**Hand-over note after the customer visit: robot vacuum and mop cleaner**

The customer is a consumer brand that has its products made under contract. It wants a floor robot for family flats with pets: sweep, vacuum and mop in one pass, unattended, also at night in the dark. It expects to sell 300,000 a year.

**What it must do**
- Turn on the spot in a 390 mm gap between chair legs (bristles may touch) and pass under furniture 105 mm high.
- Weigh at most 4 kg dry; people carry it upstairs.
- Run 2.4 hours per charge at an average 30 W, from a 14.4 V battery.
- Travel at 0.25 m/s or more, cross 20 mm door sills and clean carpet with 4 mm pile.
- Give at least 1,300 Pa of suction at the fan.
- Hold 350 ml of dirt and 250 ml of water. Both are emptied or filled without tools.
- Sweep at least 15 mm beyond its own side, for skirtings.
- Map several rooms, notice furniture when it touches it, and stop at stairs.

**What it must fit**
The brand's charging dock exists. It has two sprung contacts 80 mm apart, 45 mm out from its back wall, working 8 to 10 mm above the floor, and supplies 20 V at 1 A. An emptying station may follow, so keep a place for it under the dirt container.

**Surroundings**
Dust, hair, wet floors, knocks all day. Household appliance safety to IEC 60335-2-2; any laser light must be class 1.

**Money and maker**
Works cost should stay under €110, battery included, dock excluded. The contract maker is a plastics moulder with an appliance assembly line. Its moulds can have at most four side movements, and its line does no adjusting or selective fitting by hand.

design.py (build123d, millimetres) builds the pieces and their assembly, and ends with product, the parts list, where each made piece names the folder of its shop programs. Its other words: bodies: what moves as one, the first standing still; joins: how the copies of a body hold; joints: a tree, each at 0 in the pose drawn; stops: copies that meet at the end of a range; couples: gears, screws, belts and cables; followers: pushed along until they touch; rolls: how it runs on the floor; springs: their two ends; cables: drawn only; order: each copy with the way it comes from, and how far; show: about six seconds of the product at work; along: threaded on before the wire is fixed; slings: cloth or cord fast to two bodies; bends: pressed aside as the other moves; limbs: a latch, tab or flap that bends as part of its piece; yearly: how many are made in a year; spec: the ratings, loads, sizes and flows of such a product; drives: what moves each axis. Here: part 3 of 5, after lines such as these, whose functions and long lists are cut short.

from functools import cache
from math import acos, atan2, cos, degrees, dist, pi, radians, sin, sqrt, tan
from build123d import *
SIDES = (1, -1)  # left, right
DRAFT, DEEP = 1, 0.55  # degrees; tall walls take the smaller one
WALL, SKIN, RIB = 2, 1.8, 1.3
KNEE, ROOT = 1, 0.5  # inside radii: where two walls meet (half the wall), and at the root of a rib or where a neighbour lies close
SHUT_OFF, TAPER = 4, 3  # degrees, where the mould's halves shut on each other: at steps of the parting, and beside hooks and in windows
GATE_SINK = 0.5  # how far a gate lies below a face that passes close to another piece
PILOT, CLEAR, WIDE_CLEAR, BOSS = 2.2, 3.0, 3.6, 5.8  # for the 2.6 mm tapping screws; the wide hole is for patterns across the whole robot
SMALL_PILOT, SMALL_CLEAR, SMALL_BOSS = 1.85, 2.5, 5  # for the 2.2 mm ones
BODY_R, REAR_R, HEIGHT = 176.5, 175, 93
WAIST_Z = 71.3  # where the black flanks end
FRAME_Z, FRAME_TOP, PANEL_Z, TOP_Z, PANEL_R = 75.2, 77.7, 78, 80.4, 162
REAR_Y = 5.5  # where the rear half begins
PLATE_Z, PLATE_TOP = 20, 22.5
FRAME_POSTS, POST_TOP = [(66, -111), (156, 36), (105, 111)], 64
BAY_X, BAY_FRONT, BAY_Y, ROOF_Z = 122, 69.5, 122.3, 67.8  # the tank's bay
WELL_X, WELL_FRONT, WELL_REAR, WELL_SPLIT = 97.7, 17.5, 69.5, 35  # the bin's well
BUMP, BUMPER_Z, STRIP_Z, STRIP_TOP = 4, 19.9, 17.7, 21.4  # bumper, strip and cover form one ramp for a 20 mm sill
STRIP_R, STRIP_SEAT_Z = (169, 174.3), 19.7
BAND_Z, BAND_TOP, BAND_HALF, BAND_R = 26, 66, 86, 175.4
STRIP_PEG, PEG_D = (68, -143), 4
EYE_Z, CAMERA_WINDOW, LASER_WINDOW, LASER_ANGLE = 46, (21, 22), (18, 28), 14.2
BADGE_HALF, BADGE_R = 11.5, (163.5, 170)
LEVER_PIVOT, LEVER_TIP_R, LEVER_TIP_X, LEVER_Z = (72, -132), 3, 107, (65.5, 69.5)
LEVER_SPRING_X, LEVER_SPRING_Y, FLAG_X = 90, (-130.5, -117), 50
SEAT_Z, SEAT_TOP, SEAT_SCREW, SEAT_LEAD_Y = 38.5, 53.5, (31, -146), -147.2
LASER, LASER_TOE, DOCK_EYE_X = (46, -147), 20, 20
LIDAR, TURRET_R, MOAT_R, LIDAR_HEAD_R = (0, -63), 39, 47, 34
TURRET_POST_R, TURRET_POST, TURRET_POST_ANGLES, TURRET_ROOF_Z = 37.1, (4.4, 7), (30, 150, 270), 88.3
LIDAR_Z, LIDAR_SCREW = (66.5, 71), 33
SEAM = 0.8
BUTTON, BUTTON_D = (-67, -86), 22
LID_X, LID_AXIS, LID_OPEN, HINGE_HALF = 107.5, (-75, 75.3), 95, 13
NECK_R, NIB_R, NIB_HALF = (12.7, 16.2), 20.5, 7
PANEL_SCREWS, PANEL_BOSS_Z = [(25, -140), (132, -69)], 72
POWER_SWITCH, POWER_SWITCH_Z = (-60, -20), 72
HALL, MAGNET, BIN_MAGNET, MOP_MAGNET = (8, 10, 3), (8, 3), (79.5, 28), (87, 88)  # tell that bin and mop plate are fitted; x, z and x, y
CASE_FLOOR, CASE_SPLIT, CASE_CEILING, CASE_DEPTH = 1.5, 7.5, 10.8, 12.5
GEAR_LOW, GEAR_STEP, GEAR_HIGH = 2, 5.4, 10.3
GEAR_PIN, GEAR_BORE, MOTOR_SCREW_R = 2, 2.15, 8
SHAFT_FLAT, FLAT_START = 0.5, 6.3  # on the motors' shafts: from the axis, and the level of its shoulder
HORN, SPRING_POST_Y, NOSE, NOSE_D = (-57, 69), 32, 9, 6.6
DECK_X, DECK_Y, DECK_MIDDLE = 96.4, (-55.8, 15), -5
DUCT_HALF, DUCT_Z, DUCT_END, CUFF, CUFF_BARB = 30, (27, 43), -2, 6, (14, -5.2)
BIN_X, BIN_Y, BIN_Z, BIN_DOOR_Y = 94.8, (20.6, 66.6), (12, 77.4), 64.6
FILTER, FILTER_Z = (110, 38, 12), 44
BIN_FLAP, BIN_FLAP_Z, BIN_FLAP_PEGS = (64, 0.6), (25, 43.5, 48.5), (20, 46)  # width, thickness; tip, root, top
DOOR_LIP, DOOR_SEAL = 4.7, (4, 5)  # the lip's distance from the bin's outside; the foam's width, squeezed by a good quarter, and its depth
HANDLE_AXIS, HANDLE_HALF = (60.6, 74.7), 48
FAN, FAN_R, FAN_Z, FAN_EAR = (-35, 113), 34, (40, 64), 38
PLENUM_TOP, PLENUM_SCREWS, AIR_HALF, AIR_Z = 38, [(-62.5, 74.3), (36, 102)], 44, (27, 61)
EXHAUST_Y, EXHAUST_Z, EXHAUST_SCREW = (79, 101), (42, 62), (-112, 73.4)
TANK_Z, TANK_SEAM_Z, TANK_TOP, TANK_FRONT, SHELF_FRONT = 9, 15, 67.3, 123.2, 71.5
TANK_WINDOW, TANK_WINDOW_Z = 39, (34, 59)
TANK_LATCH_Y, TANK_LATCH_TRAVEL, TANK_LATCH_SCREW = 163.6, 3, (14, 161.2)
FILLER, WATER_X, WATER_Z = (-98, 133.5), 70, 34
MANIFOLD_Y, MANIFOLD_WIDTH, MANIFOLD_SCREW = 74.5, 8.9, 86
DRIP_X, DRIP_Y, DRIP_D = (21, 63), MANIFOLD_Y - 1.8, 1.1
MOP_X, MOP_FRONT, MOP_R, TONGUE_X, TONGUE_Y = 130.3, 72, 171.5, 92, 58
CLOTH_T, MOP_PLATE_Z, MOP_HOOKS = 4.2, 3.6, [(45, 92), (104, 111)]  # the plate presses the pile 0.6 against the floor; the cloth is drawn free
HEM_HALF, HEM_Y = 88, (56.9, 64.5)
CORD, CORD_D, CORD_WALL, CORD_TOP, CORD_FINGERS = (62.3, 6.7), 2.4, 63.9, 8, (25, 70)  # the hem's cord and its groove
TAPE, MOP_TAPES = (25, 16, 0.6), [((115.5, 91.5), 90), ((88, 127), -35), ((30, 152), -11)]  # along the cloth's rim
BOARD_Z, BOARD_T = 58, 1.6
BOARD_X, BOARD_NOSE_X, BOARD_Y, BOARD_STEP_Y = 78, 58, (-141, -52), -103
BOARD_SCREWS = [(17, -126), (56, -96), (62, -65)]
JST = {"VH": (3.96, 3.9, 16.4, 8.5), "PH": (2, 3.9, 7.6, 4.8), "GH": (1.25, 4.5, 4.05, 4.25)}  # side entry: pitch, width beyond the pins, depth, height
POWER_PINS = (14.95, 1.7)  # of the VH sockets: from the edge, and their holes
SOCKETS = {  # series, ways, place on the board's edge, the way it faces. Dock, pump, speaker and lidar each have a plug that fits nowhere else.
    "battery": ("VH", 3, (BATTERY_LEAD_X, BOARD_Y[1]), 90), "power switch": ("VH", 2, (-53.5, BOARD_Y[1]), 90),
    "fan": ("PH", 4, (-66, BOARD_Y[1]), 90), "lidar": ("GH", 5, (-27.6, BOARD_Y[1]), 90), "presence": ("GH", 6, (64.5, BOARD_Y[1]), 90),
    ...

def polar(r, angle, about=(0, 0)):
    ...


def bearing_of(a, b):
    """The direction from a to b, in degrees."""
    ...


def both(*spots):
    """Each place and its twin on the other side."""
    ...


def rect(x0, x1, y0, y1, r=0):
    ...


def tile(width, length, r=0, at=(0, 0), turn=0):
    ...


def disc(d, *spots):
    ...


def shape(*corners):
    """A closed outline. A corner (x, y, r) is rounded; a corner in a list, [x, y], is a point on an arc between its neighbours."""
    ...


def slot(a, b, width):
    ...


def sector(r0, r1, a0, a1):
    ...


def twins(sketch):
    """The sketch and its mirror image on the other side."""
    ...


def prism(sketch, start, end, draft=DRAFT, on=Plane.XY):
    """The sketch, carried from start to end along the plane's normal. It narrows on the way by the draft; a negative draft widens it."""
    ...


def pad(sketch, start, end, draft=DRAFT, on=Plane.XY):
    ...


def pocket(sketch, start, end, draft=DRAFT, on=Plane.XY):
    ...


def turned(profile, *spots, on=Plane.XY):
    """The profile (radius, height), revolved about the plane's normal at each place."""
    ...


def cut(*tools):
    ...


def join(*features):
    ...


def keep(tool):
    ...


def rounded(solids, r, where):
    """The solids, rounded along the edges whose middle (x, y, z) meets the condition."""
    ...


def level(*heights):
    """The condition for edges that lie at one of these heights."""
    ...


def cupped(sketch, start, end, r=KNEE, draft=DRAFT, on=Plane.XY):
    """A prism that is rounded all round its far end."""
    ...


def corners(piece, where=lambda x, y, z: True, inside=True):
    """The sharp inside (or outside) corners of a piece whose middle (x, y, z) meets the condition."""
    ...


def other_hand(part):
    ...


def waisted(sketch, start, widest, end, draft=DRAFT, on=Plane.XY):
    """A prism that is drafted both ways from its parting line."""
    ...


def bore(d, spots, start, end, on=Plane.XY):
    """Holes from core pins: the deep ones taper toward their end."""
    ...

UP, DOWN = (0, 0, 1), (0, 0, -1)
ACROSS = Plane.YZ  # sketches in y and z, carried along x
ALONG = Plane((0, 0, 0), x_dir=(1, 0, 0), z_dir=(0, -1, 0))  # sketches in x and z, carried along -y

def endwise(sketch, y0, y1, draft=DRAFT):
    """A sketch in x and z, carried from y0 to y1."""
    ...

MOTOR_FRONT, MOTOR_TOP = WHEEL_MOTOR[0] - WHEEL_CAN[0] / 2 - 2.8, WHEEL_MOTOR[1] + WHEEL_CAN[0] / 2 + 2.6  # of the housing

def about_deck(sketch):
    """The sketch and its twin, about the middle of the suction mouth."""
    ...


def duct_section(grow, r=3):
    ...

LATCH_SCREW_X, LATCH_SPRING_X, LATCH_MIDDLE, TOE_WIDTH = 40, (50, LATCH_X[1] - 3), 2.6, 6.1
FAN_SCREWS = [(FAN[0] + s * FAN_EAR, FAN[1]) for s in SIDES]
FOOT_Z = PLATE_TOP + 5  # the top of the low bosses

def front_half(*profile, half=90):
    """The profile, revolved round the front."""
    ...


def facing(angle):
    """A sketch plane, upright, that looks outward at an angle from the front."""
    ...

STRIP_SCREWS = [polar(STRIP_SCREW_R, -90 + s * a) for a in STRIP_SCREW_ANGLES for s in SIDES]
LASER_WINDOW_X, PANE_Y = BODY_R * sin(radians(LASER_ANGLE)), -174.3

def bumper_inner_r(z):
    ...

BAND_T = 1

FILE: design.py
@cache
def make_bumper_band():
    """The dark film that the infrared sensors look through."""
    with BuildPart() as band:
        join(front_half((BAND_R, BAND_Z + 0.1), (BAND_R + BAND_T, BAND_Z + 0.1), (BAND_R + BAND_T, BAND_TOP - 0.1),
                        (BAND_R, BAND_TOP - 0.1), half=BAND_HALF - 0.1))
        cut(prism(tile(CAMERA_WINDOW[0] + 2, CAMERA_WINDOW[1] + 2, 3.5, (0, EYE_Z)), 170, 180, 0, facing(0)),
            *[prism(tile(*LASER_WINDOW, 3, (0, EYE_Z)), 170, 180, 0, facing(s * LASER_ANGLE)) for s in SIDES])
    return band.part


@cache
def make_camera_window():
    with BuildPart() as pane:
        join(endwise(tile(CAMERA_WINDOW[0] - 0.3, CAMERA_WINDOW[1] - 0.3, 2.4, (0, EYE_Z)), PANE_Y - 1, PANE_Y, 0))
    return pane.part


LASER_PANE_Y = -165.6


@cache
def make_laser_window():
    """A sunken pane of infrared-clear plastic, for the left side; turned over, it fits the right."""
    outline = lambda i: tile(LASER_WINDOW[0] - 0.65 - 2 * i, LASER_WINDOW[1] - 0.05 - 2 * i, 3 - i, (LASER_WINDOW_X, EYE_Z))
    with BuildPart() as pane:
        join(endwise(outline(0), LASER_PANE_Y, -BODY_R, DEEP))
        cut(endwise(outline(1.3), LASER_PANE_Y - 1.2, -BODY_R, -DRAFT))
        keep(prism(disc(2 * BAND_R - 0.2), 0, 80, 0))
    return pane.part


def shoulder(lip_r):
    """The white rim's section, from its locating lip over the outside to the top."""
    return [(lip_r - RIB, 73.4), (lip_r - RIB, 70.5), (lip_r, 70.5), (lip_r, WAIST_Z), (REAR_R, WAIST_Z),
            (REAR_R - 0.1, 73.4), [173.6, 76.3], (170.3, FRAME_TOP)]


@cache
def make_bumper_rim():
    with BuildPart() as rim:
        join(front_half(*shoulder(173.5), (160, FRAME_TOP), (160, FRAME_TOP - SKIN), (170, FRAME_TOP - SKIN)))
        pocket(sector(*BADGE_R, -90 - BADGE_HALF, -90 + BADGE_HALF), FRAME_TOP, FRAME_TOP - 0.4, 0)
    return rim.part


def badge_outline():
    return sector(BADGE_R[0] + 0.2, BADGE_R[1] - 0.2, -90 - BADGE_HALF + 0.1, -90 + BADGE_HALF - 0.1)


@cache
def make_badge():
    with BuildPart() as badge:
        pad(badge_outline(), 0, 0.5, 0)
    return badge.part


@cache
def make_bumper_strip():
    (inner, outer), arm_top = STRIP_R, PLATE_Z - 0.2
    with BuildPart() as strip:
        join(front_half((inner + 0.06, STRIP_Z), (outer, BUMPER_Z - 0.1), (outer, STRIP_TOP), (inner, STRIP_TOP), half=89.5))  # its inner face takes a knock, on the chassis's edge
        pad(twins(slot(STRIP_PEG, polar(inner + 1, bearing_of((0, 0), STRIP_PEG)), 7)) & disc(2 * inner + 0.4), STRIP_Z, arm_top, 0)
        join(prism(disc(PEG_D + 0.05, *both(STRIP_PEG)), arm_top, PLATE_TOP + 1.5, DEEP))  # pegs that guide the bumper and keep it on
        pocket(rect(-20, 20, -BODY_R, GATE_SINK - outer), STRIP_Z, STRIP_TOP, 0)  # a flat for the gate, behind the bumper's lip
        cut(turned(shape((0, STRIP_Z), (2.15, STRIP_Z), (2.15, STRIP_SEAT_Z), (1.2, STRIP_SEAT_Z + 0.95), (1.2, STRIP_TOP), (0, STRIP_TOP)), *STRIP_SCREWS))
    return strip.part


LEVER_TIP = (LEVER_TIP_X, -sqrt((bumper_inner_r(LEVER_Z[0]) - LEVER_TIP_R) ** 2 - LEVER_TIP_X ** 2))


@cache
def make_left_lever():
    y, (low, high) = LEVER_PIVOT[1], LEVER_Z
    with BuildPart() as lever:
        pad(disc(8.6, LEVER_PIVOT) + rect(FLAG_X - 0.7, LEVER_TIP_X, y - 1.5, y + 1.5) + disc(2 * LEVER_TIP_R, LEVER_TIP), low, high, DEEP)
        pad(rect(FLAG_X - 0.6, FLAG_X + 0.6, y - 1.4, y + 1.4), high, high + 3, 0)  # flag in the light barrier
        pad(rect(LEVER_SPRING_X - 1, LEVER_SPRING_X + 1, y, y + 4.5), low + 0.6, high - 0.6, 0)  # enters the spring
        cut(prism(disc(5.25, LEVER_PIVOT), low, high, -DEEP), bore(2.6, [LEVER_TIP], low, high))
    return lever.part


make_right_lever = cache(lambda: other_hand(make_left_lever()))


def laser_frame(side):
    """On the laser's axis, looking where it shines."""
    return Plane((side * LASER[0], LASER[1], EYE_Z), x_dir=UP, z_dir=(*polar(1, -90 - side * LASER_TOE), 0))


def seat_half(start):
    """One half of the clamshell that holds the camera, the dock receivers and the lasers."""
    way = 1 if start < EYE_Z else -1
    outline = lambda i: shape((i - 55, -136 - i), (i - 55, -155.5 + i), (-30, -162 + i), (30, -162 + i), (55 - i, -155.5 + i), (55 - i, -136 - i),
                              (36 + i, -136 - i), (36 + i, -142 - i), (-36 - i, -142 - i), (-36 - i, -136 - i))
    pad(outline(0), start, EYE_Z)
    pocket(outline(1.7), EYE_Z, start + way * SKIN)
    join(prism(disc(7.6, *both(SEAT_SCREW)), start + way * SKIN, EYE_Z), prism(rect(-29, 29, -152.6, -151.1), start + way * SKIN, EYE_Z))
    cut(endwise(disc(8.1, (0, EYE_Z)) + disc(5.1, *both((DOCK_EYE_X, EYE_Z))), -164, -158, 0),
        *[prism(disc(7), -8, 8, 0, laser_frame(s)) + prism(disc(5), -16, 16, 0, laser_frame(s)) for s in SIDES],
        endwise(disc(4, (0, EYE_Z), *both((DOCK_EYE_X, EYE_Z))), -154, -150, 0),
        prism(tile(11.5, 5.4, 0.8, (0, SEAT_LEAD_Y)) + twins(tile(9, 5.4, 0.8, (DOCK_EYE_X, SEAT_LEAD_Y))), start, start + way * SKIN, 0),  # the leads' plugs pass these
        bore(CLEAR, both(SEAT_SCREW), start, EYE_Z))


@cache
def make_sensor_seat():
    with BuildPart() as tray:
        seat_half(SEAT_Z)
    return tray.part


# ---------------------------------------------------------------- top

TURRET_POSTS = [polar(TURRET_POST_R, a, LIDAR) for a in TURRET_POST_ANGLES]
LIDAR_SCREWS = [(LIDAR[0] + s * LIDAR_SCREW, LIDAR[1] + t * LIDAR_SCREW) for s in SIDES for t in SIDES]
BARRIER_SCREW, BARRIER_Z = (FLAG_X - 9.5, LEVER_PIVOT[1]), 69.9
BUTTON_TRAVEL, BUTTON_FLANGE_Z, BUTTON_PLAY = 0.3, 76.4, 0.5  # the button rides on its switch, with play beyond both ends of the travel


def hinge_saddles():
    y, z = LID_AXIS
    saddle = shape((y - 2.1, z), [y, z - 2.1], (y + 2.1, z), (y + 2.2, PANEL_Z), (y - 2.2, PANEL_Z))
    return [prism(saddle, s * (LID_X - HINGE_HALF - 4.4), s * (LID_X + HINGE_HALF + 4.4), 0, ACROSS)[0] for s in SIDES]


@cache
def make_upper_frame():
    front_r, (hinge_y, hinge_z) = 159, LID_AXIS
    well = lambda inset: rect(inset - WELL_X, WELL_X - inset, WELL_FRONT + inset, WELL_REAR - inset, 4 - inset)
    with BuildPart() as frame:
        join([turned(shape((0, FRAME_Z), (169, FRAME_Z), *shoulder(172.4), (0, FRAME_TOP)))[0] & prism(rect(-180, 180, REAR_Y, 180), 69, 80, DRAFT)[0]])
        pad(shape((-front_r, REAR_Y + 1), (-front_r, BUMP + 0.2), [0, BUMP + 0.2 - front_r], (front_r, BUMP + 0.2), (front_r, REAR_Y + 1)),
            FRAME_Z, FRAME_TOP, 0)
        chord = lambda offset: sqrt(168 ** 2 - offset ** 2)
        ribs = [*[Pos(0, BUMP) * sector(154.5, 156, a, b) for a, b in ((-104, -76), (-36, -31), (-149, -144))],
                twins(rect(45, 46.5, -122, WELL_FRONT + 1)), twins(rect(85, 86.5, -108, WELL_FRONT + 1)),
                *[twins(rect(x, x + 1.5, WELL_REAR - 1, chord(x + 1.5))) for x in (15, 45, 85)],
                *[rect(-chord(y + 1.5), chord(y + 1.5), y, y + 1.5) for y in (85, 122, 145)],
                rect(-46, 46, -112, -110.5), rect(-86, 86, 0, 1.5), twins(rect(WELL_X - 1, chord(58), 56.5, 58))]
        join(prism(well(-0.1), FRAME_Z, WELL_SPLIT, DEEP), *[prism(rib, FRAME_Z, 71.5) for rib in ribs],
             prism(disc(6.2, *both(*FRAME_POSTS)), FRAME_Z, POST_TOP, DEEP),
             prism(disc(SMALL_BOSS, *LIDAR_SCREWS), FRAME_Z, LIDAR_Z[1]), prism(disc(9, *both(*PANEL_SCREWS)), FRAME_Z, PANEL_BOSS_Z - 1.5),
             prism(disc(7.6, *both(LEVER_PIVOT)), FRAME_Z, LEVER_Z[1] + 0.2), prism(disc(5.1, *both(LEVER_PIVOT)), LEVER_Z[1] + 0.2, LEVER_Z[0] - 0.2, DEEP),
             prism(disc(SMALL_BOSS, *both(BARRIER_SCREW)), FRAME_Z, BARRIER_Z + 1.5),
             prism(twins(rect(LEVER_SPRING_X - 4.4, LEVER_SPRING_X + 4.4, LEVER_SPRING_Y[1] - 4, LEVER_SPRING_Y[1] + 1.8) - rect(LEVER_SPRING_X - 2.7,
                     LEVER_SPRING_X + 2.7, -130, LEVER_SPRING_Y[1] - 0.1)), FRAME_Z, LEVER_Z[0] - 1.5, DEEP),
             prism(twins(tile(2 * HINGE_HALF + 11.6, 8, 1, (LID_X, hinge_y))), FRAME_Z, hinge_z - 3.9),
             prism(disc(30, BUTTON), FRAME_Z, FRAME_Z - 1, 0), prism(disc(7, BUTTON), FRAME_Z - 1, 68),
             prism(tile(27, 21, 3, POWER_SWITCH), FRAME_Z, POWER_SWITCH_Z - 1.5))
        hinge_way = rect(LID_X - HINGE_HALF - 0.5, LID_X + HINGE_HALF + 0.5, hinge_y - NECK_R[1] - 0.8, hinge_y + 29) + rect(LID_X - NIB_HALF - 0.5,
                LID_X + NIB_HALF + 0.5, hinge_y - NIB_R - 1.8, hinge_y)
        cut(prism(well(2.4), FRAME_TOP, WELL_SPLIT, -DEEP), bore(2 * LIDAR_HEAD_R + 1.4, [LIDAR], FRAME_Z, FRAME_TOP),
            prism(rect(DECK_MIDDLE - DUCT_HALF - 0.6, DECK_MIDDLE + DUCT_HALF + 0.6, WELL_FRONT - 1, WELL_FRONT + 3), DUCT_Z[1] + 0.6, WELL_SPLIT, -DRAFT),
            prism(rect(-AIR_HALF - 4.5, AIR_HALF + 4.5, WELL_REAR - 3, WELL_REAR + 1), AIR_Z[1] + 4.5, WELL_SPLIT, -DEEP),
            prism(disc(5.8, *both(*PANEL_SCREWS)), FRAME_TOP, PANEL_BOSS_Z), prism(twins(hinge_way), FRAME_TOP, 70, -DRAFT),
            hinge_saddles(), prism(disc(BUTTON_D + 4.6, BUTTON), FRAME_TOP, BUTTON_FLANGE_Z - BUTTON_TRAVEL - BUTTON_PLAY, 0),
            prism(disc(4.1, BUTTON), 68, FRAME_TOP, -DEEP),
            prism(tile(23.4, 17.4, 1.2, POWER_SWITCH), FRAME_TOP, POWER_SWITCH_Z), prism(tile(19.2, 13, 0, POWER_SWITCH), POWER_SWITCH_Z, 70, 0))  # the rocker's standard cut-out
        cut(bore(PILOT, both(*FRAME_POSTS), POST_TOP, FRAME_Z - 1), bore(SMALL_PILOT, [*LIDAR_SCREWS, *both(BARRIER_SCREW)], 70, FRAME_TOP),
            bore(SMALL_PILOT, both(LEVER_PIVOT), LEVER_Z[0] - 0.2, FRAME_Z - 1.5),
            bore(SMALL_CLEAR, both(*PANEL_SCREWS), 70, PANEL_BOSS_Z),
            bore(SMALL_CLEAR, TURRET_POSTS, FRAME_Z, FRAME_TOP))
    return frame.part


def top_skin(y0, y1):
    """The part of the glossy top that lies between two seams."""
    join(turned(shape((0, PANEL_Z), (PANEL_R, PANEL_Z), (PANEL_R, TOP_Z - 1.4), [PANEL_R - 0.45, TOP_Z - 0.45], (PANEL_R - 1.4, TOP_Z), (0, TOP_Z))))
    cut(turned(shape((0, PANEL_Z), (MOAT_R - 1.2, PANEL_Z), (MOAT_R - 1.2, PANEL_Z + 0.7), (MOAT_R, TOP_Z), (0, TOP_Z)), LIDAR))
    keep(prism(shape((y0, 70), (y1, 70), (y1, TOP_Z - 1), (y1 - 1.6, TOP_Z + 1), (y0 + 1.3, TOP_Z + 1), (y0, TOP_Z - 0.3)), -180, 180, 0, ACROSS))


@cache
def make_front_panel():
    with BuildPart() as panel:
        top_skin(-180, LIDAR[1] - SEAM / 2)
        join(prism(disc(5.4, *both(*PANEL_SCREWS)), PANEL_Z, PANEL_BOSS_Z),
             *[prism(twins(tile(3, 3.6, 0, (LID_X + s * (HINGE_HALF + 2.3), LID_AXIS[0]))), PANEL_Z, LID_AXIS[1] + 2.1, 0) for s in SIDES])
        cut(bore(BUTTON_D + 0.4, [BUTTON], PANEL_Z, TOP_Z), bore(SMALL_PILOT, both(*PANEL_SCREWS), PANEL_BOSS_Z, PANEL_Z))
    return panel.part


HINGE_KEY_Y = LID_AXIS[0] + 22


@cache
def make_lid():
    with BuildPart() as lid:
        top_skin(LIDAR[1] + SEAM / 2, 180)
        join(prism(disc(5, *both((60, 140), (140, 60))), PANEL_Z, FRAME_TOP, 0),
             prism(twins(tile(2 * HINGE_HALF, 1.5, 0, (LID_X, HINGE_KEY_Y))), PANEL_Z, PANEL_Z - 1, 0))  # feet, and keys for the hinges
        pocket(disc(10), PANEL_Z, PANEL_Z + 0.4, 30)  # clears the frame's sprue mark
    return lid.part


@cache
def make_lid_hinge():
    """A gooseneck, which lifts the lid's edge over the front panel. Its nib stops on the wheel housing, and bears the 15 N that tip the robot."""
    (y, z), (inner, outer) = LID_AXIS, NECK_R
    at, thick = lambda r, a: polar(r, a, LID_AXIS), outer - inner
    wall_y = MOTOR_FRONT + (z - NIB_R - PLATE_TOP) * tan(radians(DEEP))
    spoke = -degrees(acos((wall_y - thick / 2 - y) / NIB_R)) - LID_OPEN
    with BuildPart() as hinge:
        neck = Pos(y, z) * sector(inner, outer, spoke, 5) + slot(LID_AXIS, at(inner + 1.5, spoke), thick + 0.4) + disc(4.6, LID_AXIS)
        join(waisted(slot(at(inner, spoke), at(NIB_R, spoke), thick), -NIB_HALF, 0, NIB_HALF, DEEP, ACROSS))
        strap = rect(y + inner + 0.5, y + 27, PANEL_Z - 3, PANEL_Z) - rect(HINGE_KEY_Y - 0.8, HINGE_KEY_Y + 0.8, PANEL_Z - 1.1, PANEL_Z)
        join(waisted(neck + strap, -HINGE_HALF, 0, HINGE_HALF, DEEP, ACROSS))
        join(*[prism(disc(4, LID_AXIS), s * HINGE_HALF, s * (HINGE_HALF + 4), DEEP, ACROSS) for s in SIDES])
    return hinge.part


SWITCH_TOP = BOARD_Z + BOARD_T + 5


@cache
def make_button():
    r = BUTTON_D / 2
    with BuildPart() as button:
        join(turned(shape((0, SWITCH_TOP), (1.75, SWITCH_TOP), (1.9, PANEL_Z), (r - 1.8, PANEL_Z), (r - 1.7, BUTTON_FLANGE_Z),
                          (r + 1.5, BUTTON_FLANGE_Z), (r + 1.5, PANEL_Z - BUTTON_PLAY), (r - 0.1, PANEL_Z - BUTTON_PLAY),
                          (r - 0.1, TOP_Z - 0.4), (r - 0.5, TOP_Z), (0, TOP_Z - 0.2))))
    return button.part


@cache
def make_turret_guard():
    """The posts bear a knock against a rail at full speed: 170 N give them about 20 MPa."""
    posts = [tile(*TURRET_POST, 1.2, spot, angle) for spot, angle in zip(TURRET_POSTS, TURRET_POST_ANGLES)]
    with BuildPart() as guard:
        pad(disc(2 * TURRET_R - 3.6, LIDAR) + posts, TURRET_ROOF_Z, TURRET_ROOF_Z + 1.5, 0)
        join(*[prism(post, TURRET_ROOF_Z, FRAME_TOP, DEEP) for post in posts])
        cut(bore(SMALL_PILOT, TURRET_POSTS, FRAME_TOP, FRAME_TOP + 8), bore(20, [LIDAR], TURRET_ROOF_Z, TURRET_ROOF_Z + 1.5))
    return guard.part


CAP_DISC_R, CAP_DISC_T = 37.3, 0.5


@cache
def make_turret_cap():
    low = TURRET_ROOF_Z + 1.5
    with BuildPart() as cap:
        join(turned(shape((0, low + 0.9), (8.4, low + 0.9), (8.4, low - 1.2), (9.9, low - 1.2), (9.9, low + 0.9), (TURRET_R - 3, low + 0.9),
                          (TURRET_R - 3, low), (TURRET_R + 0.4, low), (TURRET_R + 0.4, low + 1),
                          [TURRET_R + 0.1, HEIGHT - 1], (TURRET_R - 0.9, HEIGHT - 0.2), (CAP_DISC_R + 0.1, HEIGHT - 0.2),
                          (CAP_DISC_R + 0.1, HEIGHT - CAP_DISC_T), (0, HEIGHT - CAP_DISC_T))))
    return cap.part


@cache
def make_turret_disc():
    with BuildPart() as trim:
        pad(disc(2 * CAP_DISC_R), 0, CAP_DISC_T, 0)
    return trim.part


def board_corners():
    side = [(BOARD_NOSE_X, BOARD_Y[0], 4), (BOARD_NOSE_X, BOARD_STEP_Y, 2), (BOARD_X, BOARD_STEP_Y, 2), (BOARD_X, BOARD_Y[1], 2)]
    return side + [(-x, y, r) for x, y, r in side[::-1]]


@cache
def make_main_board():
    pins = [(x + JST[series][0] * (k - (ways - 1) / 2), y - POWER_PINS[0]) for series, ways, (x, y), _ in SOCKETS.values() if series == "VH" for k in range(ways)]
    with BuildPart() as board:
        pad(shape(*board_corners()), 0, BOARD_T, 0)
        cut(bore(2.7, both(*BOARD_SCREWS), 0, BOARD_T), bore(POWER_PINS[1], pins, 0, BOARD_T))
    return board.part


# ---------------------------------------------------------------- bin and air path

HANDLE_FLOOR, BIN_CATCH = HANDLE_AXIS[1] - 2.2, (48, 52.5, 44.5)  # the catch pockets: y from, y to, height
CATCH_X, CATCH_HALF, ARM_HALF = BIN_X - 2.2, 6.6, 6.2  # the channels for the door's arms, and half an arm's width at its root


def bin_section(inset):
    """A channel along the top takes the handle, and one in each side an arm of the door, outside the dirt."""
    x, (low, high), i, r = BIN_X - inset, BIN_Z, inset, max(4 - inset, 0.6)
    knee = [min(i, 1.4)] if i else []  # the channels' corners are round inside the bin
    channel = [(u, BIN_CATCH[2] + s * (CATCH_HALF + i), *bend) for u, s, bend in ((x, -1, []), (CATCH_X - i, -1, knee), (CATCH_X - i, 1, knee), (x, 1, []))]
    side = [(x, low + i, r), *channel, (x, high - i, r), (HANDLE_HALF + 0.3 + i, high - i), (HANDLE_HALF + 0.3 + i, HANDLE_FLOOR - i, *knee)]
    return shape(*side, *[(-u, *rest) for u, *rest in side[::-1]])


def bin_catches():
    return [prism(rect(*BIN_CATCH[:2], BIN_CATCH[2] - 6.3, BIN_CATCH[2] + 6.3), s * (BIN_X + 30), s * (CATCH_X - 1), 0, ACROSS) for s in SIDES]


def flap_pegs(d):
    return about_deck(disc(d, BIN_FLAP_PEGS))


@cache
def make_bin_flap():
    """Rubber, bonded along its top. 50 Pa of suction open it; it falls shut over the inlet, and the dirt presses it shut as the bin is carried."""
    (width, thick), (tip, _, top) = BIN_FLAP, BIN_FLAP_Z
    with BuildPart() as flap:
        join(endwise(rect(DECK_MIDDLE - width / 2, DECK_MIDDLE + width / 2, tip, top, 2) - flap_pegs(2), BIN_Y[0] + SKIN, BIN_Y[0] + SKIN + thick, 0))
    return flap.part


@cache
def make_bin():
    y, z = HANDLE_AXIS
    notch = shape((y, z - 1.3), (BIN_DOOR_Y, z - 1.35), (BIN_DOOR_Y, z + 1.35), (y, z + 1.3), [y - 1.3, z])
    with BuildPart() as body:
        join(endwise(bin_section(0), BIN_DOOR_Y, BIN_Y[0], DEEP))
        cut(endwise(bin_section(SKIN), BIN_DOOR_Y, BIN_Y[0] + SKIN, DEEP))
        fillet(corners(body, lambda x, y, z: y < BIN_Y[0] + 2 * SKIN and abs(z - BIN_CATCH[2]) > CATCH_HALF + 2 * SKIN), SKIN / 2)
        fillet(corners(body, lambda x, y, z: abs(z - HANDLE_FLOOR) < 1), ROOT)
        join(endwise(flap_pegs(2), BIN_Y[0] + SKIN, BIN_Y[0] + SKIN + 1.5, 0))
        pocket(shape((BIN_Y[0], BIN_Z[0]), (BIN_Y[0] + 1.5, BIN_Z[0]), (BIN_Y[0], BIN_Z[0] + 3.5)), -45, 35, 0, ACROSS)  # leads it past the bellows' lip
        cut(endwise(duct_section(-0.8), BIN_Y[0] + SKIN, BIN_Y[0]), *bin_catches(),
            *[prism(notch, s * (HANDLE_HALF - 1), s * (HANDLE_HALF + 3), 0, ACROSS) for s in SIDES])
    return body.part


@cache
def make_bin_door():
    w, h, deep = FILTER
    x, z = CATCH_X + 0.08, BIN_CATCH[2]
    front, rear = BIN_CATCH[:2]  # the barbs' ramps let the door go at about 23 N
    catch = shape((x + 1.65, BIN_DOOR_Y + 1), (x + 1.35, front + 0.3), (x + 0.2, front + 0.3), (x - 0.8, rear - 1.1),
                  (x - 0.8, rear - 0.65), (x, rear + 0.15), (x + 0.13, BIN_DOOR_Y + 1))
    with BuildPart() as door:
        join(endwise(rect(-BIN_X, BIN_X, *BIN_Z, 4), BIN_DOOR_Y, BIN_Y[1], 0))
        join(endwise(tile(w + 3.4, h + 3.4, 2, (0, FILTER_Z)), BIN_DOOR_Y, BIN_DOOR_Y - deep, DEEP),
             endwise(bin_section(DOOR_LIP) - bin_section(DOOR_LIP + 1.4), BIN_DOOR_Y, BIN_DOOR_Y - DOOR_SEAL[1] - 1, DEEP),  # backs the seal
             endwise(disc(MAGNET[0] + 3, BIN_MAGNET), BIN_DOOR_Y, BIN_Y[1] - MAGNET[1] - 1.5))
        pocket(shape((BIN_Y[1] - 1.4, BIN_Z[0]), (BIN_Y[1], BIN_Z[0]), (BIN_Y[1], BIN_Z[0] + 4)), -BIN_X - 1, BIN_X + 1, 0, ACROSS)  # leads it past the foam seal
        cut(endwise(tile(w - 0.25, h - 0.25, 0.5, (0, FILTER_Z)), BIN_DOOR_Y, BIN_DOOR_Y - deep, -DEEP),
            endwise(twins(rect(x - 1.7, x + 0.13, z - ARM_HALF - 0.1, z + ARM_HALF + 0.1)), BIN_DOOR_Y, BIN_Y[1], 0),
            endwise(disc(MAGNET[0] + 0.1, BIN_MAGNET), BIN_Y[1], BIN_Y[1] - MAGNET[1] - 0.1, 0),
            *[endwise(tile(2 * AIR_HALF / 5 - 2, AIR_Z[1] - AIR_Z[0], 1.5, (k * 2 * AIR_HALF / 5, FILTER_Z)), BIN_DOOR_Y, BIN_Y[1], 0) for k in range(-2, 3)])
        join([solid & endwise(rect(-100, 100, z - ARM_HALF, z + ARM_HALF), BIN_Y[1], 45, TAPER)[0] for solid in prism(twins(catch), z - 7, z + 7, 0)])
    return door.part


@cache
def make_door_seal():
    """Closed-cell foam round the door's lip, drawn free."""
    keepers = twins(rect(HANDLE_HALF, HANDLE_HALF + SKIN + 0.9, HANDLE_AXIS[1] - 0.5, BIN_Z[1]))
    rim = offset(bin_section(DOOR_LIP - DOOR_SEAL[0] + 2), 2, mode=Mode.PRIVATE)
    with BuildPart() as seal:
        pad(rim - bin_section(DOOR_LIP) - keepers, 0, DOOR_SEAL[1], 0)
    return seal.part


@cache
def make_bin_handle():
    y, z = HANDLE_AXIS
    with BuildPart() as handle:
        pad(rect(-HANDLE_HALF, HANDLE_HALF, y - 34, y + 10, 6) - rect(6 - HANDLE_HALF, HANDLE_HALF - 6, y - 27, y + 20, 3), z - 2, z + 2, 0)
        keep(prism(slot((y - 50, z), (y, z), 3.9), -60, 60, 0, ACROSS))
        join(*[prism(disc(2.4, HANDLE_AXIS), s * HANDLE_HALF, s * (HANDLE_HALF + 1.9), 0, ACROSS) for s in SIDES])
    return handle.part


@cache
def make_handle_keeper():
    """About the handle's axis, from the bin's inner wall. It fills the notch behind a pivot, and covers the hole."""
    rear = BIN_DOOR_Y - HANDLE_AXIS[0]
    with BuildPart() as keeper:
        pad(rect(-1.6, rear - 0.1, -0.85, 0.85), 0, 1.2, 0, ACROSS)
        pad(rect(1.4, rear - 0.1, -1.3, 1.3), 0.8, -1.7, 0, ACROSS)
    return keeper.part


PLENUM_FRONT, PLENUM_Z = WELL_REAR + 0.5, PLATE_TOP + 1  # its rim stands on a foam gasket


def seal_land():
    return rect(-AIR_HALF - 4, AIR_HALF + 4, PLENUM_Z, AIR_Z[1] + 4)


def plenum_window():
    """What the duct's slide forms: the window, and the upright land for the seal."""
    return endwise(rect(-AIR_HALF, AIR_HALF, *AIR_Z, 1.5), 30, PLENUM_FRONT + 2.6, 0)[0].fuse(*endwise(seal_land(), 30, PLENUM_FRONT, 0)).solids()


def plenum_plan(i):
    return shape((i - 52, PLENUM_FRONT + i), (52 - i, PLENUM_FRONT + i), (52 - i, 82 - i / 2), (8 - i / 2, 119.5 - i),
                 (i - 78, 119.5 - i), (i - 78, 100 + i / 2)) + disc(50 - 2 * i, FAN)


@cache
def make_fan_duct():
    tower = lambda i: rect(i - 52, 52 - i, PLENUM_FRONT + i, FAN[1] - FAN_R - 0.2 - i)
    with BuildPart() as duct:
        join(prism(plenum_plan(0), PLENUM_Z, PLENUM_TOP, DEEP), prism(tower(0), PLENUM_Z, AIR_Z[1] + 5, DEEP))
        fillet(corners(duct, level(PLENUM_TOP)), KNEE)
        join(*[prism(slot(spot, polar(5, bearing_of(spot, (-20, 95)), spot), 7.4), FOOT_Z, FOOT_Z + WALL, 0) for spot in PLENUM_SCREWS],
             prism(disc(BOSS, *FAN_SCREWS), PLENUM_TOP, FAN_Z[0] + 4))
        cut(*[rounded(prism(plan(SKIN), PLENUM_Z, top - SKIN, DEEP), KNEE, lambda x, y, z: z > PLENUM_Z + 1)
              for plan, top in ((plenum_plan, PLENUM_TOP), (tower, AIR_Z[1] + 5))])
        join(endwise(seal_land(), PLENUM_FRONT, PLENUM_FRONT + 1, 0))
        cut(plenum_window(), bore(34, [FAN], PLENUM_TOP - WALL, PLENUM_TOP),
            bore(CLEAR, PLENUM_SCREWS, FOOT_Z, FOOT_Z + WALL), bore(PILOT, FAN_SCREWS, FAN_Z[0] + 4, PLENUM_TOP - 0.8))
    return duct.part


@cache
def make_duct_gasket():
    with BuildPart() as gasket:
        pad(plenum_plan(0) - plenum_plan(4), 0, 1.5, 0)  # squeezed to 1
    return gasket.part


BIN_SEAL_T = 5  # squeezed by 32 %


def bin_seal_outline():
    height = AIR_Z[1] - AIR_Z[0]
    return tile(2 * AIR_HALF + 8, height + 8, 2), tile(2 * AIR_HALF - 2, height - 2, 1.5)


@cache
def make_bin_seal():
    outer, inner = bin_seal_outline()
    with BuildPart() as seal:
        pad(outer - inner, 0, BIN_SEAL_T, 0)
    return seal.part


@cache
def make_fan_mount():
    with BuildPart() as ring:
        pad(disc(48) - disc(34), 0, 2.5, 0)
    return ring.part


EXHAUST_X, MUFFLER_LENGTH, MUFFLER_WALL = (FAN[0] - FAN_R - 2, -131), 8, 4.5


@cache
def make_exhaust_duct():
    (y0, y1), (z0, z1), (x, y), (start, mouth) = EXHAUST_Y, EXHAUST_Z, EXHAUST_SCREW, EXHAUST_X
    section = lambda grow: rect(y0 - grow, y1 + grow, z0 - grow, z1 + grow, 2 + grow)
    step = mouth + MUFFLER_LENGTH
    with BuildPart() as duct:
        pad(section(1.5), start, step, -DEEP, ACROSS)
        pad(section(MUFFLER_WALL + 1.5), step + 1.5, mouth, -DEEP, ACROSS)  # the muffler's socket
        pad(rect(y - 4.5, y0 - 1, z0 - WALL - 0.17, z0 + 0.17), mouth, x + 4, DEEP, ACROSS)
        pocket(section(-0.05), start, step, -DEEP, ACROSS)
        pocket(section(MUFFLER_WALL), step, mouth, -DEEP, ACROSS)
        cut(prism(shape((x, y - 1.5), (x + 5, y - 1.6), (x + 5, y + 1.6), (x, y + 1.5), [x - 1.5, y]), z0 - 3, z0 + 1, 0))
    return duct.part


@cache
def make_muffler():
    """A self-adhesive liner of open-cell foam. Its window is as wide as the duct, so the air does not push on it."""
    section = lambda grow: tile(EXHAUST_Y[1] - EXHAUST_Y[0] + 2 * grow, EXHAUST_Z[1] - EXHAUST_Z[0] + 2 * grow, 2 + grow)
    with BuildPart() as foam:
        pad(section(MUFFLER_WALL + 0.3) - section(0.4), 0, MUFFLER_LENGTH, 0)
    return foam.part


# ---------------------------------------------------------------- tank and mop

TANK_CHANNEL_Z, TANK_SHOULDER_Z, SHELF_TOP, HOOK_LEDGE, HOOK_HALF = 24, 65.3, 19.7, 15, 4.25
VALVE_Y, VALVE_LENGTH, VALVE_LIFT, VALVE_SPARE, PIPE_REAR = TANK_FRONT + 0.3, 3.6, 1.5, 0.6, TANK_FRONT + 11

POPPET_Y, POPPET_HEAD, INLET_Y = VALVE_Y + VALVE_LENGTH + VALVE_LIFT, 1.4, BAY_Y + 0.17
POPPET_LENGTH = PIPE_REAR + 0.3 - POPPET_Y - VALVE_SPARE


def crescent(inset, *knee):
    """The tank's plan, which wraps round the fan; knee: the radius of its corners."""
    r, y, notch = REAR_R - inset, TANK_FRONT + inset, FAN_R + 5.6 + inset
    tip, reach = sqrt(r ** 2 - (y + 2.2) ** 2), sqrt(notch ** 2 - (y - FAN[1]) ** 2)
    return shape((tip, y), (tip, y + 2.2), [0, r], (-tip, y + 2.2), (-tip, y), (FAN[0] - reach, y, *knee), [FAN[0], FAN[1] + notch], (FAN[0] + reach, y, *knee))


def tank_openings():
    """What the tank's two slides form: the latch's window, and the seat of the valve."""
    return endwise(rect(-TANK_WINDOW / 2, TANK_WINDOW / 2, *TANK_WINDOW_Z, 1.5), 210, 170.5, 0), turned(
        shape((0, -90), (5.3, -90), (5.3, -VALVE_Y - 0.7), (4, -VALVE_Y - 0.7), (3.8, -PIPE_REAR - 0.3), (0, -PIPE_REAR - 0.3)), (WATER_X, WATER_Z), on=ALONG)


def pipe_plan(grow):
    """Wide behind the valve's seat, then narrow, where the slide hollows its walls into a guide for the poppet."""
    side = [(5.2 + grow, TANK_FRONT + 2.1 - grow), (5.2 + grow, TANK_FRONT + 3.8 + grow / 3),
            (3.2 + grow, TANK_FRONT + 6.8 + grow / 3), (3.2 + grow, PIPE_REAR + 0.2 + grow)]
    return Pos(WATER_X, 0) * shape(*side, *[(-x, y) for x, y in side[::-1]])


def filler_recess(grow):
    """For the plug, its tab and a fingertip."""
    return disc(14.6 + 2 * grow, FILLER) + slot(FILLER, (FILLER[0] + 15, FILLER[1]), 9 + 2 * grow)


@cache
def make_tank():
    half = TANK_WINDOW / 2 + 0.5
    channel = lambda grow, r: shape((-half - grow, TANK_LATCH_Y - 0.5 - grow), (half + grow, TANK_LATCH_Y - 0.5 - grow),
                                    (half + grow, sqrt(r ** 2 - (half + grow) ** 2)), [0, r], (-half - grow, sqrt(r ** 2 - (half + grow) ** 2)))
    with BuildPart() as tank:
        pad(crescent(0), TANK_SEAM_Z, TANK_TOP, DEEP)
        cut(cupped(crescent(WALL, 2 * KNEE), TANK_SEAM_Z, TANK_TOP - WALL, draft=DEEP))
        pad(channel(SKIN, REAR_R - 1), TANK_TOP - 1, TANK_CHANNEL_Z - WALL, DEEP)
        fillet(corners(tank, lambda x, y, z: abs(x) < half + WALL + 1), KNEE)
        join(prism(disc(6.4, TANK_LATCH_SCREW), TANK_TOP - 1, TANK_SHOULDER_Z - 7),
             prism(disc(10.6, TANK_LATCH_SCREW), TANK_TOP - 1, TANK_SHOULDER_Z - 1.6), prism(filler_recess(1.5), TANK_TOP - 1, TANK_TOP - 4.4),
             prism(pipe_plan(SKIN) & rect(0, 100, TANK_FRONT + 1, 150), TANK_TOP - 1, TANK_SEAM_Z, DEEP))  # pick-up pipe
        cut(rounded(prism(channel(0, REAR_R - 2.2), TANK_TOP, TANK_CHANNEL_Z, DEEP), ROOT, lambda x, y, z: z < TANK_TOP - 1),
            rounded(prism(pipe_plan(0), TANK_SEAM_Z, TANK_TOP - WALL, DEEP), ROOT, lambda x, y, z: y > PIPE_REAR - 1 and z > TANK_SEAM_Z + 1),
            prism(disc(7.6, TANK_LATCH_SCREW), TANK_TOP, TANK_SHOULDER_Z, 0), bore(SMALL_PILOT, [TANK_LATCH_SCREW], TANK_SHOULDER_Z, TANK_SHOULDER_Z - 5.6),
            prism(filler_recess(0), TANK_TOP, TANK_TOP - 2.2, 0), bore(10, [FILLER], TANK_TOP, TANK_TOP - 5), *tank_openings())
        pad(disc(2.8, (0, TANK_LATCH_Y + 4.4)), TANK_CHANNEL_Z, TANK_WINDOW_Z[0] - 1 - TANK_LATCH_TRAVEL)  # guides the spring and stops the latch
    return tank.part


@cache
def make_tank_base():
    side = lambda i: [(BAY_X - 0.5 - i, TANK_FRONT + 1), (BAY_X - 0.5 - i, SHELF_FRONT + i), (WELL_X + i, SHELF_FRONT + i), (WELL_X + i, 80 + i)]
    shelf = lambda i: shape(*side(i), *[(-x, y) for x, y in side(i)[::-1]])
    with BuildPart() as base:
        join([prism(crescent(0), TANK_SEAM_Z, TANK_Z)[0]
              & turned(shape((0, TANK_Z), (REAR_R - 4, TANK_Z), (REAR_R + 1, TANK_SEAM_Z - 1), (REAR_R + 1, 20), (0, 20)))[0]])
        join(prism(shelf(0), TANK_SEAM_Z, TANK_Z), prism(disc(2 * FAN_R + 13, FAN) & rect(-90, 20, 100, 160), TANK_Z, TANK_Z + WALL, 0))
        join(prism(twins(rect(BAY_X - 2.3, BAY_X - 0.5, SHELF_FRONT, 110)), TANK_SEAM_Z, SHELF_TOP),
             prism(twins(rect(BAY_X - 1, BAY_X + 3.4, SHELF_FRONT + 3, 110)), 16.7, SHELF_TOP, 0))  # runners
        pad(crescent(WALL + 0.1, 2 * KNEE) - tile(17, 40, 0, (WATER_X, TANK_FRONT)), TANK_SEAM_Z, TANK_SEAM_Z + 1.5, 0)  # tongue of the welded joint
        cut([prism(crescent(WALL + 0.9, KNEE), TANK_SEAM_Z + 1.5, TANK_Z + WALL)[0]
             & turned(shape((0, TANK_Z + WALL), (REAR_R - 5, TANK_Z + WALL), (REAR_R - 1, TANK_SEAM_Z - 0.2), (REAR_R - 1, 20), (0, 20)))[0]],
            prism(shelf(SKIN) & rect(-130, 130, 60, TANK_FRONT), TANK_SEAM_Z, TANK_Z + WALL))
        join(*[prism(rect(x - 0.7, x + 0.7, 81, TANK_FRONT + 0.5), TANK_Z + WALL, TANK_SEAM_Z - 0.5) for x in (-85, 20, 85)])  # ribs
        cut(*[prism(twins(tile(3.2, 8.4, 0, (x - 1, y))), TANK_Z, TANK_Z + WALL, 0) for x, y in MOP_HOOKS])
        join(*[prism(twins(rect(x + 0.6, x + 2.4, y - 5, y + 5)), TANK_Z + WALL, HOOK_LEDGE, DEEP) for x, y in MOP_HOOKS])  # ledges for the mop plate
    return base.part


@cache
def make_tank_latch():
    half, back, (low, _) = TANK_WINDOW / 2 - 0.2, TANK_LATCH_Y, TANK_WINDOW_Z
    with BuildPart() as latch:
        join(endwise(rect(-half, half, low - 1, TANK_SHOULDER_Z, 1), back, back + SKIN, 0))
        join([endwise(rect(-half, half, low - 1, low + 13, 1), back, REAR_R)[0] & prism(disc(2 * (REAR_R - 2.8)), 0, 60, 0)[0]])
        join([endwise(rect(-half, half, TANK_SHOULDER_Z - SKIN, TANK_SHOULDER_Z, 0.8), back + SKIN, REAR_R)[0] & prism(disc(2 * (REAR_R - 2.8)), 0, 70, 0)[0]])  # upper guide
        hook = shape((back, TANK_SHOULDER_Z - 1), (back + 4, TANK_SHOULDER_Z - 1), (back + 4, ROOF_Z + 2.5), (back + 3.3, ROOF_Z + 2.5), (back, ROOF_Z - 0.6))
        join([prism(hook, -9, 9, 0, ACROSS)[0] & endwise(rect(-8, 8, 60, 75), back, REAR_R)[0]])
        cut(endwise(rect(SKIN - half, half - SKIN, low - 1 + SKIN, low + 13 - SKIN, 0.5), back, back + 5.6))
    return latch.part


@cache
def make_filler_plug():
    with BuildPart() as plug:
        join(turned(shape((0, -5.5), (4.5, -5.5), (5.3, -4.6), (5.3, -2.2), (7, -2.2), (7, -0.4), (3.4, -0.4), (3.4, -4), (0, -4))))
        pad(slot((0, 0), (10, 0), 7) - disc(10), -0.4, -1.6, 0)  # pull tab
        pocket(disc(0.9), -6, 0, 0)  # vent
    return plug.part


@cache
def make_tank_valve():
    """The rubber seat, buttoned into the tank's wall. It also seals round the spigot."""
    with BuildPart() as seat_ring:
        join(turned(shape((2.1, 0), (5.1, 0), (5.1, 0.7), (4.25, 0.7), (4.25, 2), (4.6, 2), (4.6, 2.5),
                          (3.3, VALVE_LENGTH), (1.75, VALVE_LENGTH), (1.75, 0.6))))
    return seat_ring.part


@cache
def make_valve_poppet():
    """The spigot holds it open; its spring shuts it as the tank comes out."""
    with BuildPart() as poppet:
        join(turned(shape((0, 0), (3.55, 0), (3.65, POPPET_LENGTH), (2.5, POPPET_LENGTH), (2.4, POPPET_HEAD), (0, POPPET_HEAD))))
    return poppet.part


@cache
def make_water_inlet():
    """From the bay's wall: a spigot for the tank's valve, and one for the hose."""
    tip = POPPET_Y - INLET_Y
    with BuildPart() as inlet:
        join(turned(shape((0.85, -7), (1.6, -7), (1.8, -6), (1.85, -2), (3.3, -2), (3.46, -1.6), (3.46, 0), (3.9, 0),
                          (3.85, 1), (2.05, 1), (2, tip - 0.9), (1.6, tip), (0.97, tip))))
        pocket(tile(6, 1.2), tip, tip - VALVE_LIFT, 0)  # lets water in past the poppet
    return inlet.part


MANIFOLD_Z, MANIFOLD_SEAM = 12, 18


def manifold_plan(inset):
    return tile(156 - 2 * inset, MANIFOLD_WIDTH - 2 * inset, 3 - inset)


@cache
def make_manifold():
    """The rear channel leads the water to the middle of the front one, which has four equal outlets. The pump runs in bursts
    of 100 ml/min: each outlet then takes 200 Pa and the channel between two takes 10, so that their shares differ by 3 %."""
    nozzles, end = both(*[(x, DRIP_Y - MANIFOLD_Y) for x in DRIP_X]), DRIP_X[1] + 2.5
    dividers = twins(rect(1.5, end, -0.7, 0.7) + rect(end, end + 1.4, -3.5, 0.7)) + rect(-2.9, -1.5, 0, 3.5)
    with BuildPart() as manifold:
        join(prism(manifold_plan(0), MANIFOLD_SEAM, MANIFOLD_Z), prism(disc(4, *nozzles), MANIFOLD_Z, TANK_Z + 0.6, 8))
        pocket(manifold_plan(1.5), MANIFOLD_SEAM, MANIFOLD_Z + 1.6)
        pad(dividers, MANIFOLD_Z + 1.6, MANIFOLD_SEAM - 0.8)  # welded to the lid with the rim
        cut(prism(disc(DRIP_D, *nozzles), TANK_Z + 0.6, MANIFOLD_Z + 1.6, -DEEP))
    return manifold.part


@cache
def make_manifold_lid():
    with BuildPart() as lid:
        join(prism(tile(2 * MANIFOLD_SCREW + 8, MANIFOLD_WIDTH, 3), MANIFOLD_SEAM, PLATE_Z, 0), prism(manifold_plan(1.6), MANIFOLD_SEAM, MANIFOLD_SEAM - 0.8, 0),
             prism(disc(3.9, (WATER_X, 0)), PLATE_Z, 26.5, 2))
        cut(bore(CLEAR, both((MANIFOLD_SCREW, 0)), MANIFOLD_SEAM, PLATE_Z), prism(disc(1.7, (WATER_X, 0)), MANIFOLD_SEAM - 1, 27, DEEP))
    return lid.part


def mop_corners(inset, tongue):
    x, front, r = MOP_X - inset, MOP_FRONT + inset, MOP_R - inset
    side = [(tongue, TONGUE_Y + inset - 1.5, 1.5), (tongue, front, 5), (x, front, max(11 - inset, 1)), (x, sqrt(r ** 2 - x ** 2), 22 - inset)]
    return [*side, [0, r], *[(-u, *rest) for u, *rest in side[::-1]]]


def each_tape():
    return [((s * x, y), s * turn) for (x, y), turn in MOP_TAPES for s in SIDES]


def cord_fingers(half, front, rear):
    return [tile(2 * half, rear - front, 0, (x, (front + rear) / 2)) for x, _ in both(*[(x, 0) for x in CORD_FINGERS])]


def cord_windows():
    """Under the fingers."""
    return [solid for plan in cord_fingers(5.3, CORD[0] - 0.6, CORD_WALL + 0.2) for solid in prism(plan, MOP_PLATE_Z, CORD_TOP)]


@cache
def make_mop_plate():
    """The cloth's hem goes round its nose, and the hem's cord slides into a groove behind that. The tapes lie in recesses."""
    low, top, tape_top = MOP_PLATE_Z, HOOK_LEDGE, CLOTH_T + 2 * TAPE[2]
    with BuildPart() as plate:
        pad(shape(*mop_corners(0, TONGUE_X - 3)) & rect(-140, 140, TONGUE_Y + 1, 180), low, TANK_Z, 2)
        pocket(shape(*mop_corners(SKIN, TONGUE_X - 3 - SKIN)) & rect(-140, 140, TONGUE_Y + 1 + SKIN, 180), TANK_Z, low + SKIN, 2)
        pad(twins(rect(30, 31.5, 82, 166) + rect(75, 76.5, 82, 151.6)) + rect(-127, 127, 118, 119.5), low + SKIN, TANK_Z)
        join(*[prism(tile(TAPE[0] + 4.6, TAPE[1] + 4.6, 2.5, *place), low + SKIN, tape_top + SKIN, 0) for place in each_tape()],
             prism(disc(MAGNET[0] + 3, MOP_MAGNET), low + SKIN, TANK_Z), prism(rect(-HEM_HALF, HEM_HALF, CORD_WALL, CORD_WALL + 1.6), low + SKIN, TANK_Z))
        cut(*[prism(tile(TAPE[0] + 1, TAPE[1] + 1, 0.8, *place), low, tape_top, 0) for place in each_tape()],
            bore(MAGNET[0] + 0.1, [MOP_MAGNET], TANK_Z, TANK_Z - MAGNET[1] - 0.1),
            prism(rect(-100, 100, TONGUE_Y, CORD_WALL), CORD_TOP, TANK_Z, 0), prism(rect(-100, 100, TONGUE_Y + 1 + SKIN, CORD_WALL), low + SKIN, TANK_Z, 0),
            cord_windows())
        join(*[prism(finger, CORD_TOP, TANK_Z, 0) for finger in cord_fingers(5, CORD[0] - 0.1, CORD_WALL + 0.8)])  # keep the cord in
        hook = lambda x: shape((x - 0.8, low + 1), (x + 0.4, low + 1), (x + 0.5, top - 0.13), (x + 1.2, top + 0.57),
                               (x + 1.2, top + 0.9), (x + 0.2, top + 2.6), (x - 0.6, top + 2.6))
        cut(*[prism(twins(rect(x + 0.4, x + 3, y - 4.5, y + 4.5)), low, low + SKIN, 0) for x, y in MOP_HOOKS],
            bore(6, both(*[(x, DRIP_Y) for x in DRIP_X]), low, low + SKIN))
        join(*[[solid & prism(rect(-140, 140, y - HOOK_HALF, y + HOOK_HALF), low, 20, TAPER)[0] for solid in endwise(twins(hook(x)), y - 5, y + 5, 0)] for x, y in MOP_HOOKS])  # snap hooks, whose ramps let a side go at about 20 N
    return plate.part


def cloth_outline(inset):
    return shape(*mop_corners(1.5 + inset, TONGUE_X - inset))


@cache
def make_mop_cloth():
    with BuildPart() as cloth:
        pad(cloth_outline(4) & rect(-140, 140, HEM_Y[1], 180), 0, CLOTH_T, 0)
    return cloth.part


@cache
def make_cloth_binding():
    # The overlocked edge, as a ring round the pile
    with BuildPart() as binding:
        pad(cloth_outline(0) - cloth_outline(4) - rect(-HEM_HALF, HEM_HALF, TONGUE_Y - 5, HEM_Y[1]), 0, 3, 0)
    return binding.part


@cache
def make_cloth_hem():
    """Corded tape, sewn over the cloth's leading edge."""
    (front, rear), nose, top = HEM_Y, TONGUE_Y + 1, CORD_TOP + 0.5
    with BuildPart() as hem:
        pad(shape((rear, 0.2), (front + 1.5, 0.2), [front, 1.7], (nose - 0.5, 4.2), (nose - 0.4, top, 0.6), (nose + 2.1, top, 0.4), (CORD[0] - 0.3, CORD[1] + 0.4),
                  (CORD[0] - 0.8, CORD[1] + 0.2), (nose + 1.85, CORD_TOP), (nose + 0.1, CORD_TOP), (nose, MOP_PLATE_Z), (rear, MOP_PLATE_Z))
            + disc(CORD_D, CORD), -HEM_HALF, HEM_HALF, 0, ACROSS)
    return hem.part


# ---------------------------------------------------------------- springs

WHEEL_SPRING = dict(wire=0.8, outer=6.8, active_coils=56, free_length=58, fitted_length=SPRING_POST_Y - HORN[0] - 3, ends="hooks",
                    initial_tension=3)  # hooked round the far sides of horn and post: 9.5 N at the tyre, 6 N when dropped
LEVER_SPRING = dict(wire=0.45, outer=5, active_coils=9, free_length=18, fitted_length=LEVER_SPRING_Y[1] - LEVER_SPRING_Y[0], ends="closed")  # the bumper trips at 2.6 N
LATCH_SPRING = dict(wire=0.4, outer=4.2, active_coils=11, free_length=20.3, fitted_length=LATCH_SPRING_X[1] - LATCH_SPRING_X[0], ends="closed")
TANK_SPRING = dict(wire=0.45, outer=5, active_coils=5, free_length=12, fitted_length=TANK_WINDOW_Z[0] - 1 - TANK_CHANNEL_Z, ends="closed")
VALVE_SPRING = dict(wire=0.3, outer=4.4, active_coils=4, free_length=9, fitted_length=round(PIPE_REAR + 0.3 - POPPET_Y - POPPET_HEAD, 1), ends="closed")  # shuts with 0.8 N


def coil(wire, outer, fitted_length, **_):
    with BuildPart() as spring:
        pad(disc(outer) - disc(outer - 2 * wire), 0, fitted_length, 0)
    return spring.part


make_wheel_spring = cache(lambda: coil(**WHEEL_SPRING))
make_lever_spring = cache(lambda: coil(**LEVER_SPRING))
make_latch_spring = cache(lambda: coil(**LATCH_SPRING))
make_tank_spring = cache(lambda: coil(**TANK_SPRING))
make_valve_spring = cache(lambda: coil(**VALVE_SPRING))


# ---------------------------------------------------------------- bought parts

def headed(profile, head_top, recess):
    """A screw with a cross recess."""
    with BuildPart() as screw:
        join(turned(shape(*profile)))
        pocket(tile(recess, recess / 4.5) + tile(recess / 4.5, recess), head_top, head_top - recess / 3, 0)
    return screw.part


def shank(d, length):
    return [(0, -length), (0.1 * d, -length), (d / 2, 0.8 * d - length)]


@cache
def tapping_screw(d, length):
    return headed([*shank(d, length), (d / 2, 0), (0.95 * d, 0), (0.95 * d, 0.48 * d), (0.63 * d, 0.83 * d), (0, 0.83 * d)], 0.83 * d, 1.1 * d)


@cache
def make_flanged_screw():
    return headed([*shank(2.2, 5), (1.1, 0), (3.5, 0), (3.5, 0.6), (2, 0.6), (1.5, 1.6), (0, 1.6)], 1.6, 2.2)


@cache
def make_strip_screw():
    return headed([*shank(2.2, 7), (1.1, -1.05), (2.15, 0), (0, 0)], 0, 2.4)


@cache
def make_motor_screw():
    return headed([(0, -4), (0.95, -4), (1.25, -3.7), (1.25, 0), (2.5, 0), (2.5, 0.94), (1.45, 2.1), (0, 2.1)], 2.1, 2.4)


@cache
def dowel(d, length):
    c = d / 10
    with BuildPart() as pin:
        join(turned(shape((0, 0), (d / 2 - c, 0), (d / 2, c), (d / 2, length - c), (d / 2 - c, length), (0, length))))
    return pin.part


@cache
def knurled_pin(d, length, start, end):
    with BuildPart() as pin:
        add(dowel(d, length))
        cut(*[prism(Rot(0, 0, 30 * k) * shape((d / 2 - 0.12, 0), (d / 2 + 0.1, -0.3), (d / 2 + 0.1, 0.3)), start, end, 0) for k in range(12)])
    return pin.part


@cache
def ring(inner, outer, length):
    with BuildPart() as part:
        pad(disc(outer) - disc(inner), 0, length, 0)
    return part.part


BEARINGS = {"683": (3, 4.3, 7, 3), "686": (6, 8.2, 13, 5), "688": (8, 10.6, 16, 5)}  # bore, inner ring, outside, width


def inner_ring(size):
    d, shoulder_d, _, width = BEARINGS[size]
    return ring(d, shoulder_d, width)


def outer_ring(size):
    _, shoulder_d, d, width = BEARINGS[size]
    return ring(shoulder_d + 0.2, d, width)


@cache
def make_e_clip():
    with BuildPart() as clip:
        pad(disc(9) - disc(4) - shape((0, -1.6), (5, -2.6), (5, 2.6), (0, 1.6)), 0, 0.7, 0)
    return clip.part


HALL_PLUG_R, TERMINAL_R = 10.5, 9


@cache
def motor_can(d, length, encoder=False):
    """The mounting face is z = 0, with two M2.5 holes 16 apart."""
    # All three sizes are ordered with this face and a 2 mm flatted shaft, which differ a little in the catalogues
    with BuildPart() as can:
        join(turned(shape((0, -length - 1), (4, -length - 1), (4, -length), (d / 2, -length, 0.8), (d / 2, 0, 1), (4, 0), (4, 1.5), (0, 1.5))))
        if encoder:
            join(prism(disc(28), -length - 1, -length - 2, 0),
                 prism(tile(3, 4, 0, (8, 0)) + tile(3.5, 11, 0, (-HALL_PLUG_R, 0)), -length - 2, -length - 4.3, 0))  # Hall sensor and plug
        else:
            join(prism(tile(2.6, 0.6, 0, (0, TERMINAL_R)) + tile(2.6, 0.6, 0, (0, -TERMINAL_R)), -length, -length - 3.5, 0))  # terminals
        cut(prism(disc(2.1), 2, -length - 4, 0), prism(disc(2.5, (0, MOTOR_SCREW_R), (0, -MOTOR_SCREW_R)), 0, -3.5, 0))
    return can.part


@cache
def motor_rotor(length, encoder=False):
    with BuildPart() as rotor:
        pad(disc(GEAR_PIN), -length - (4.3 if encoder else 1), GEAR_HIGH - 0.2, 0)
        pocket(rect(SHAFT_FLAT, 2, -2, 2), FLAT_START, CASE_DEPTH, 0)
        if encoder:
            pad(disc(12), -length - 2.3, -length - 4.3, 0)  # eight-pole magnet
    return rotor.part


@cache
def make_lidar_base():
    low, high = LIDAR_Z
    with BuildPart() as base:
        join(prism(tile(58, 58, 14) + disc(26, (-14, 42)) + rect(-24, -2, 20, 42), low, high + 2, 0),
             prism(tile(2 * LIDAR_SCREW + 8, 2 * LIDAR_SCREW + 8, 4), high - 1.5, high, 0), prism(disc(24.4, (-14, 42)), low, 58, 0))
        cut(bore(SMALL_CLEAR, [(x - LIDAR[0], y - LIDAR[1]) for x, y in LIDAR_SCREWS], low, high), prism(disc(20.2), high + 2, low + 1.5, 0))
    return base.part


@cache
def make_lidar_head():
    with BuildPart() as head:
        join(turned(shape((0, LIDAR_Z[0] + 1.6), (10, LIDAR_Z[0] + 1.6), (10, FRAME_Z + 0.5), (LIDAR_HEAD_R, FRAME_Z + 0.5),
                          (LIDAR_HEAD_R, TURRET_ROOF_Z - 0.7, 1), (0, TURRET_ROOF_Z - 0.7))))
        cut(endwise(disc(5.5, *both((4.5, 83.8))), -40, -30, 0))  # sender and receiver
    return head.part
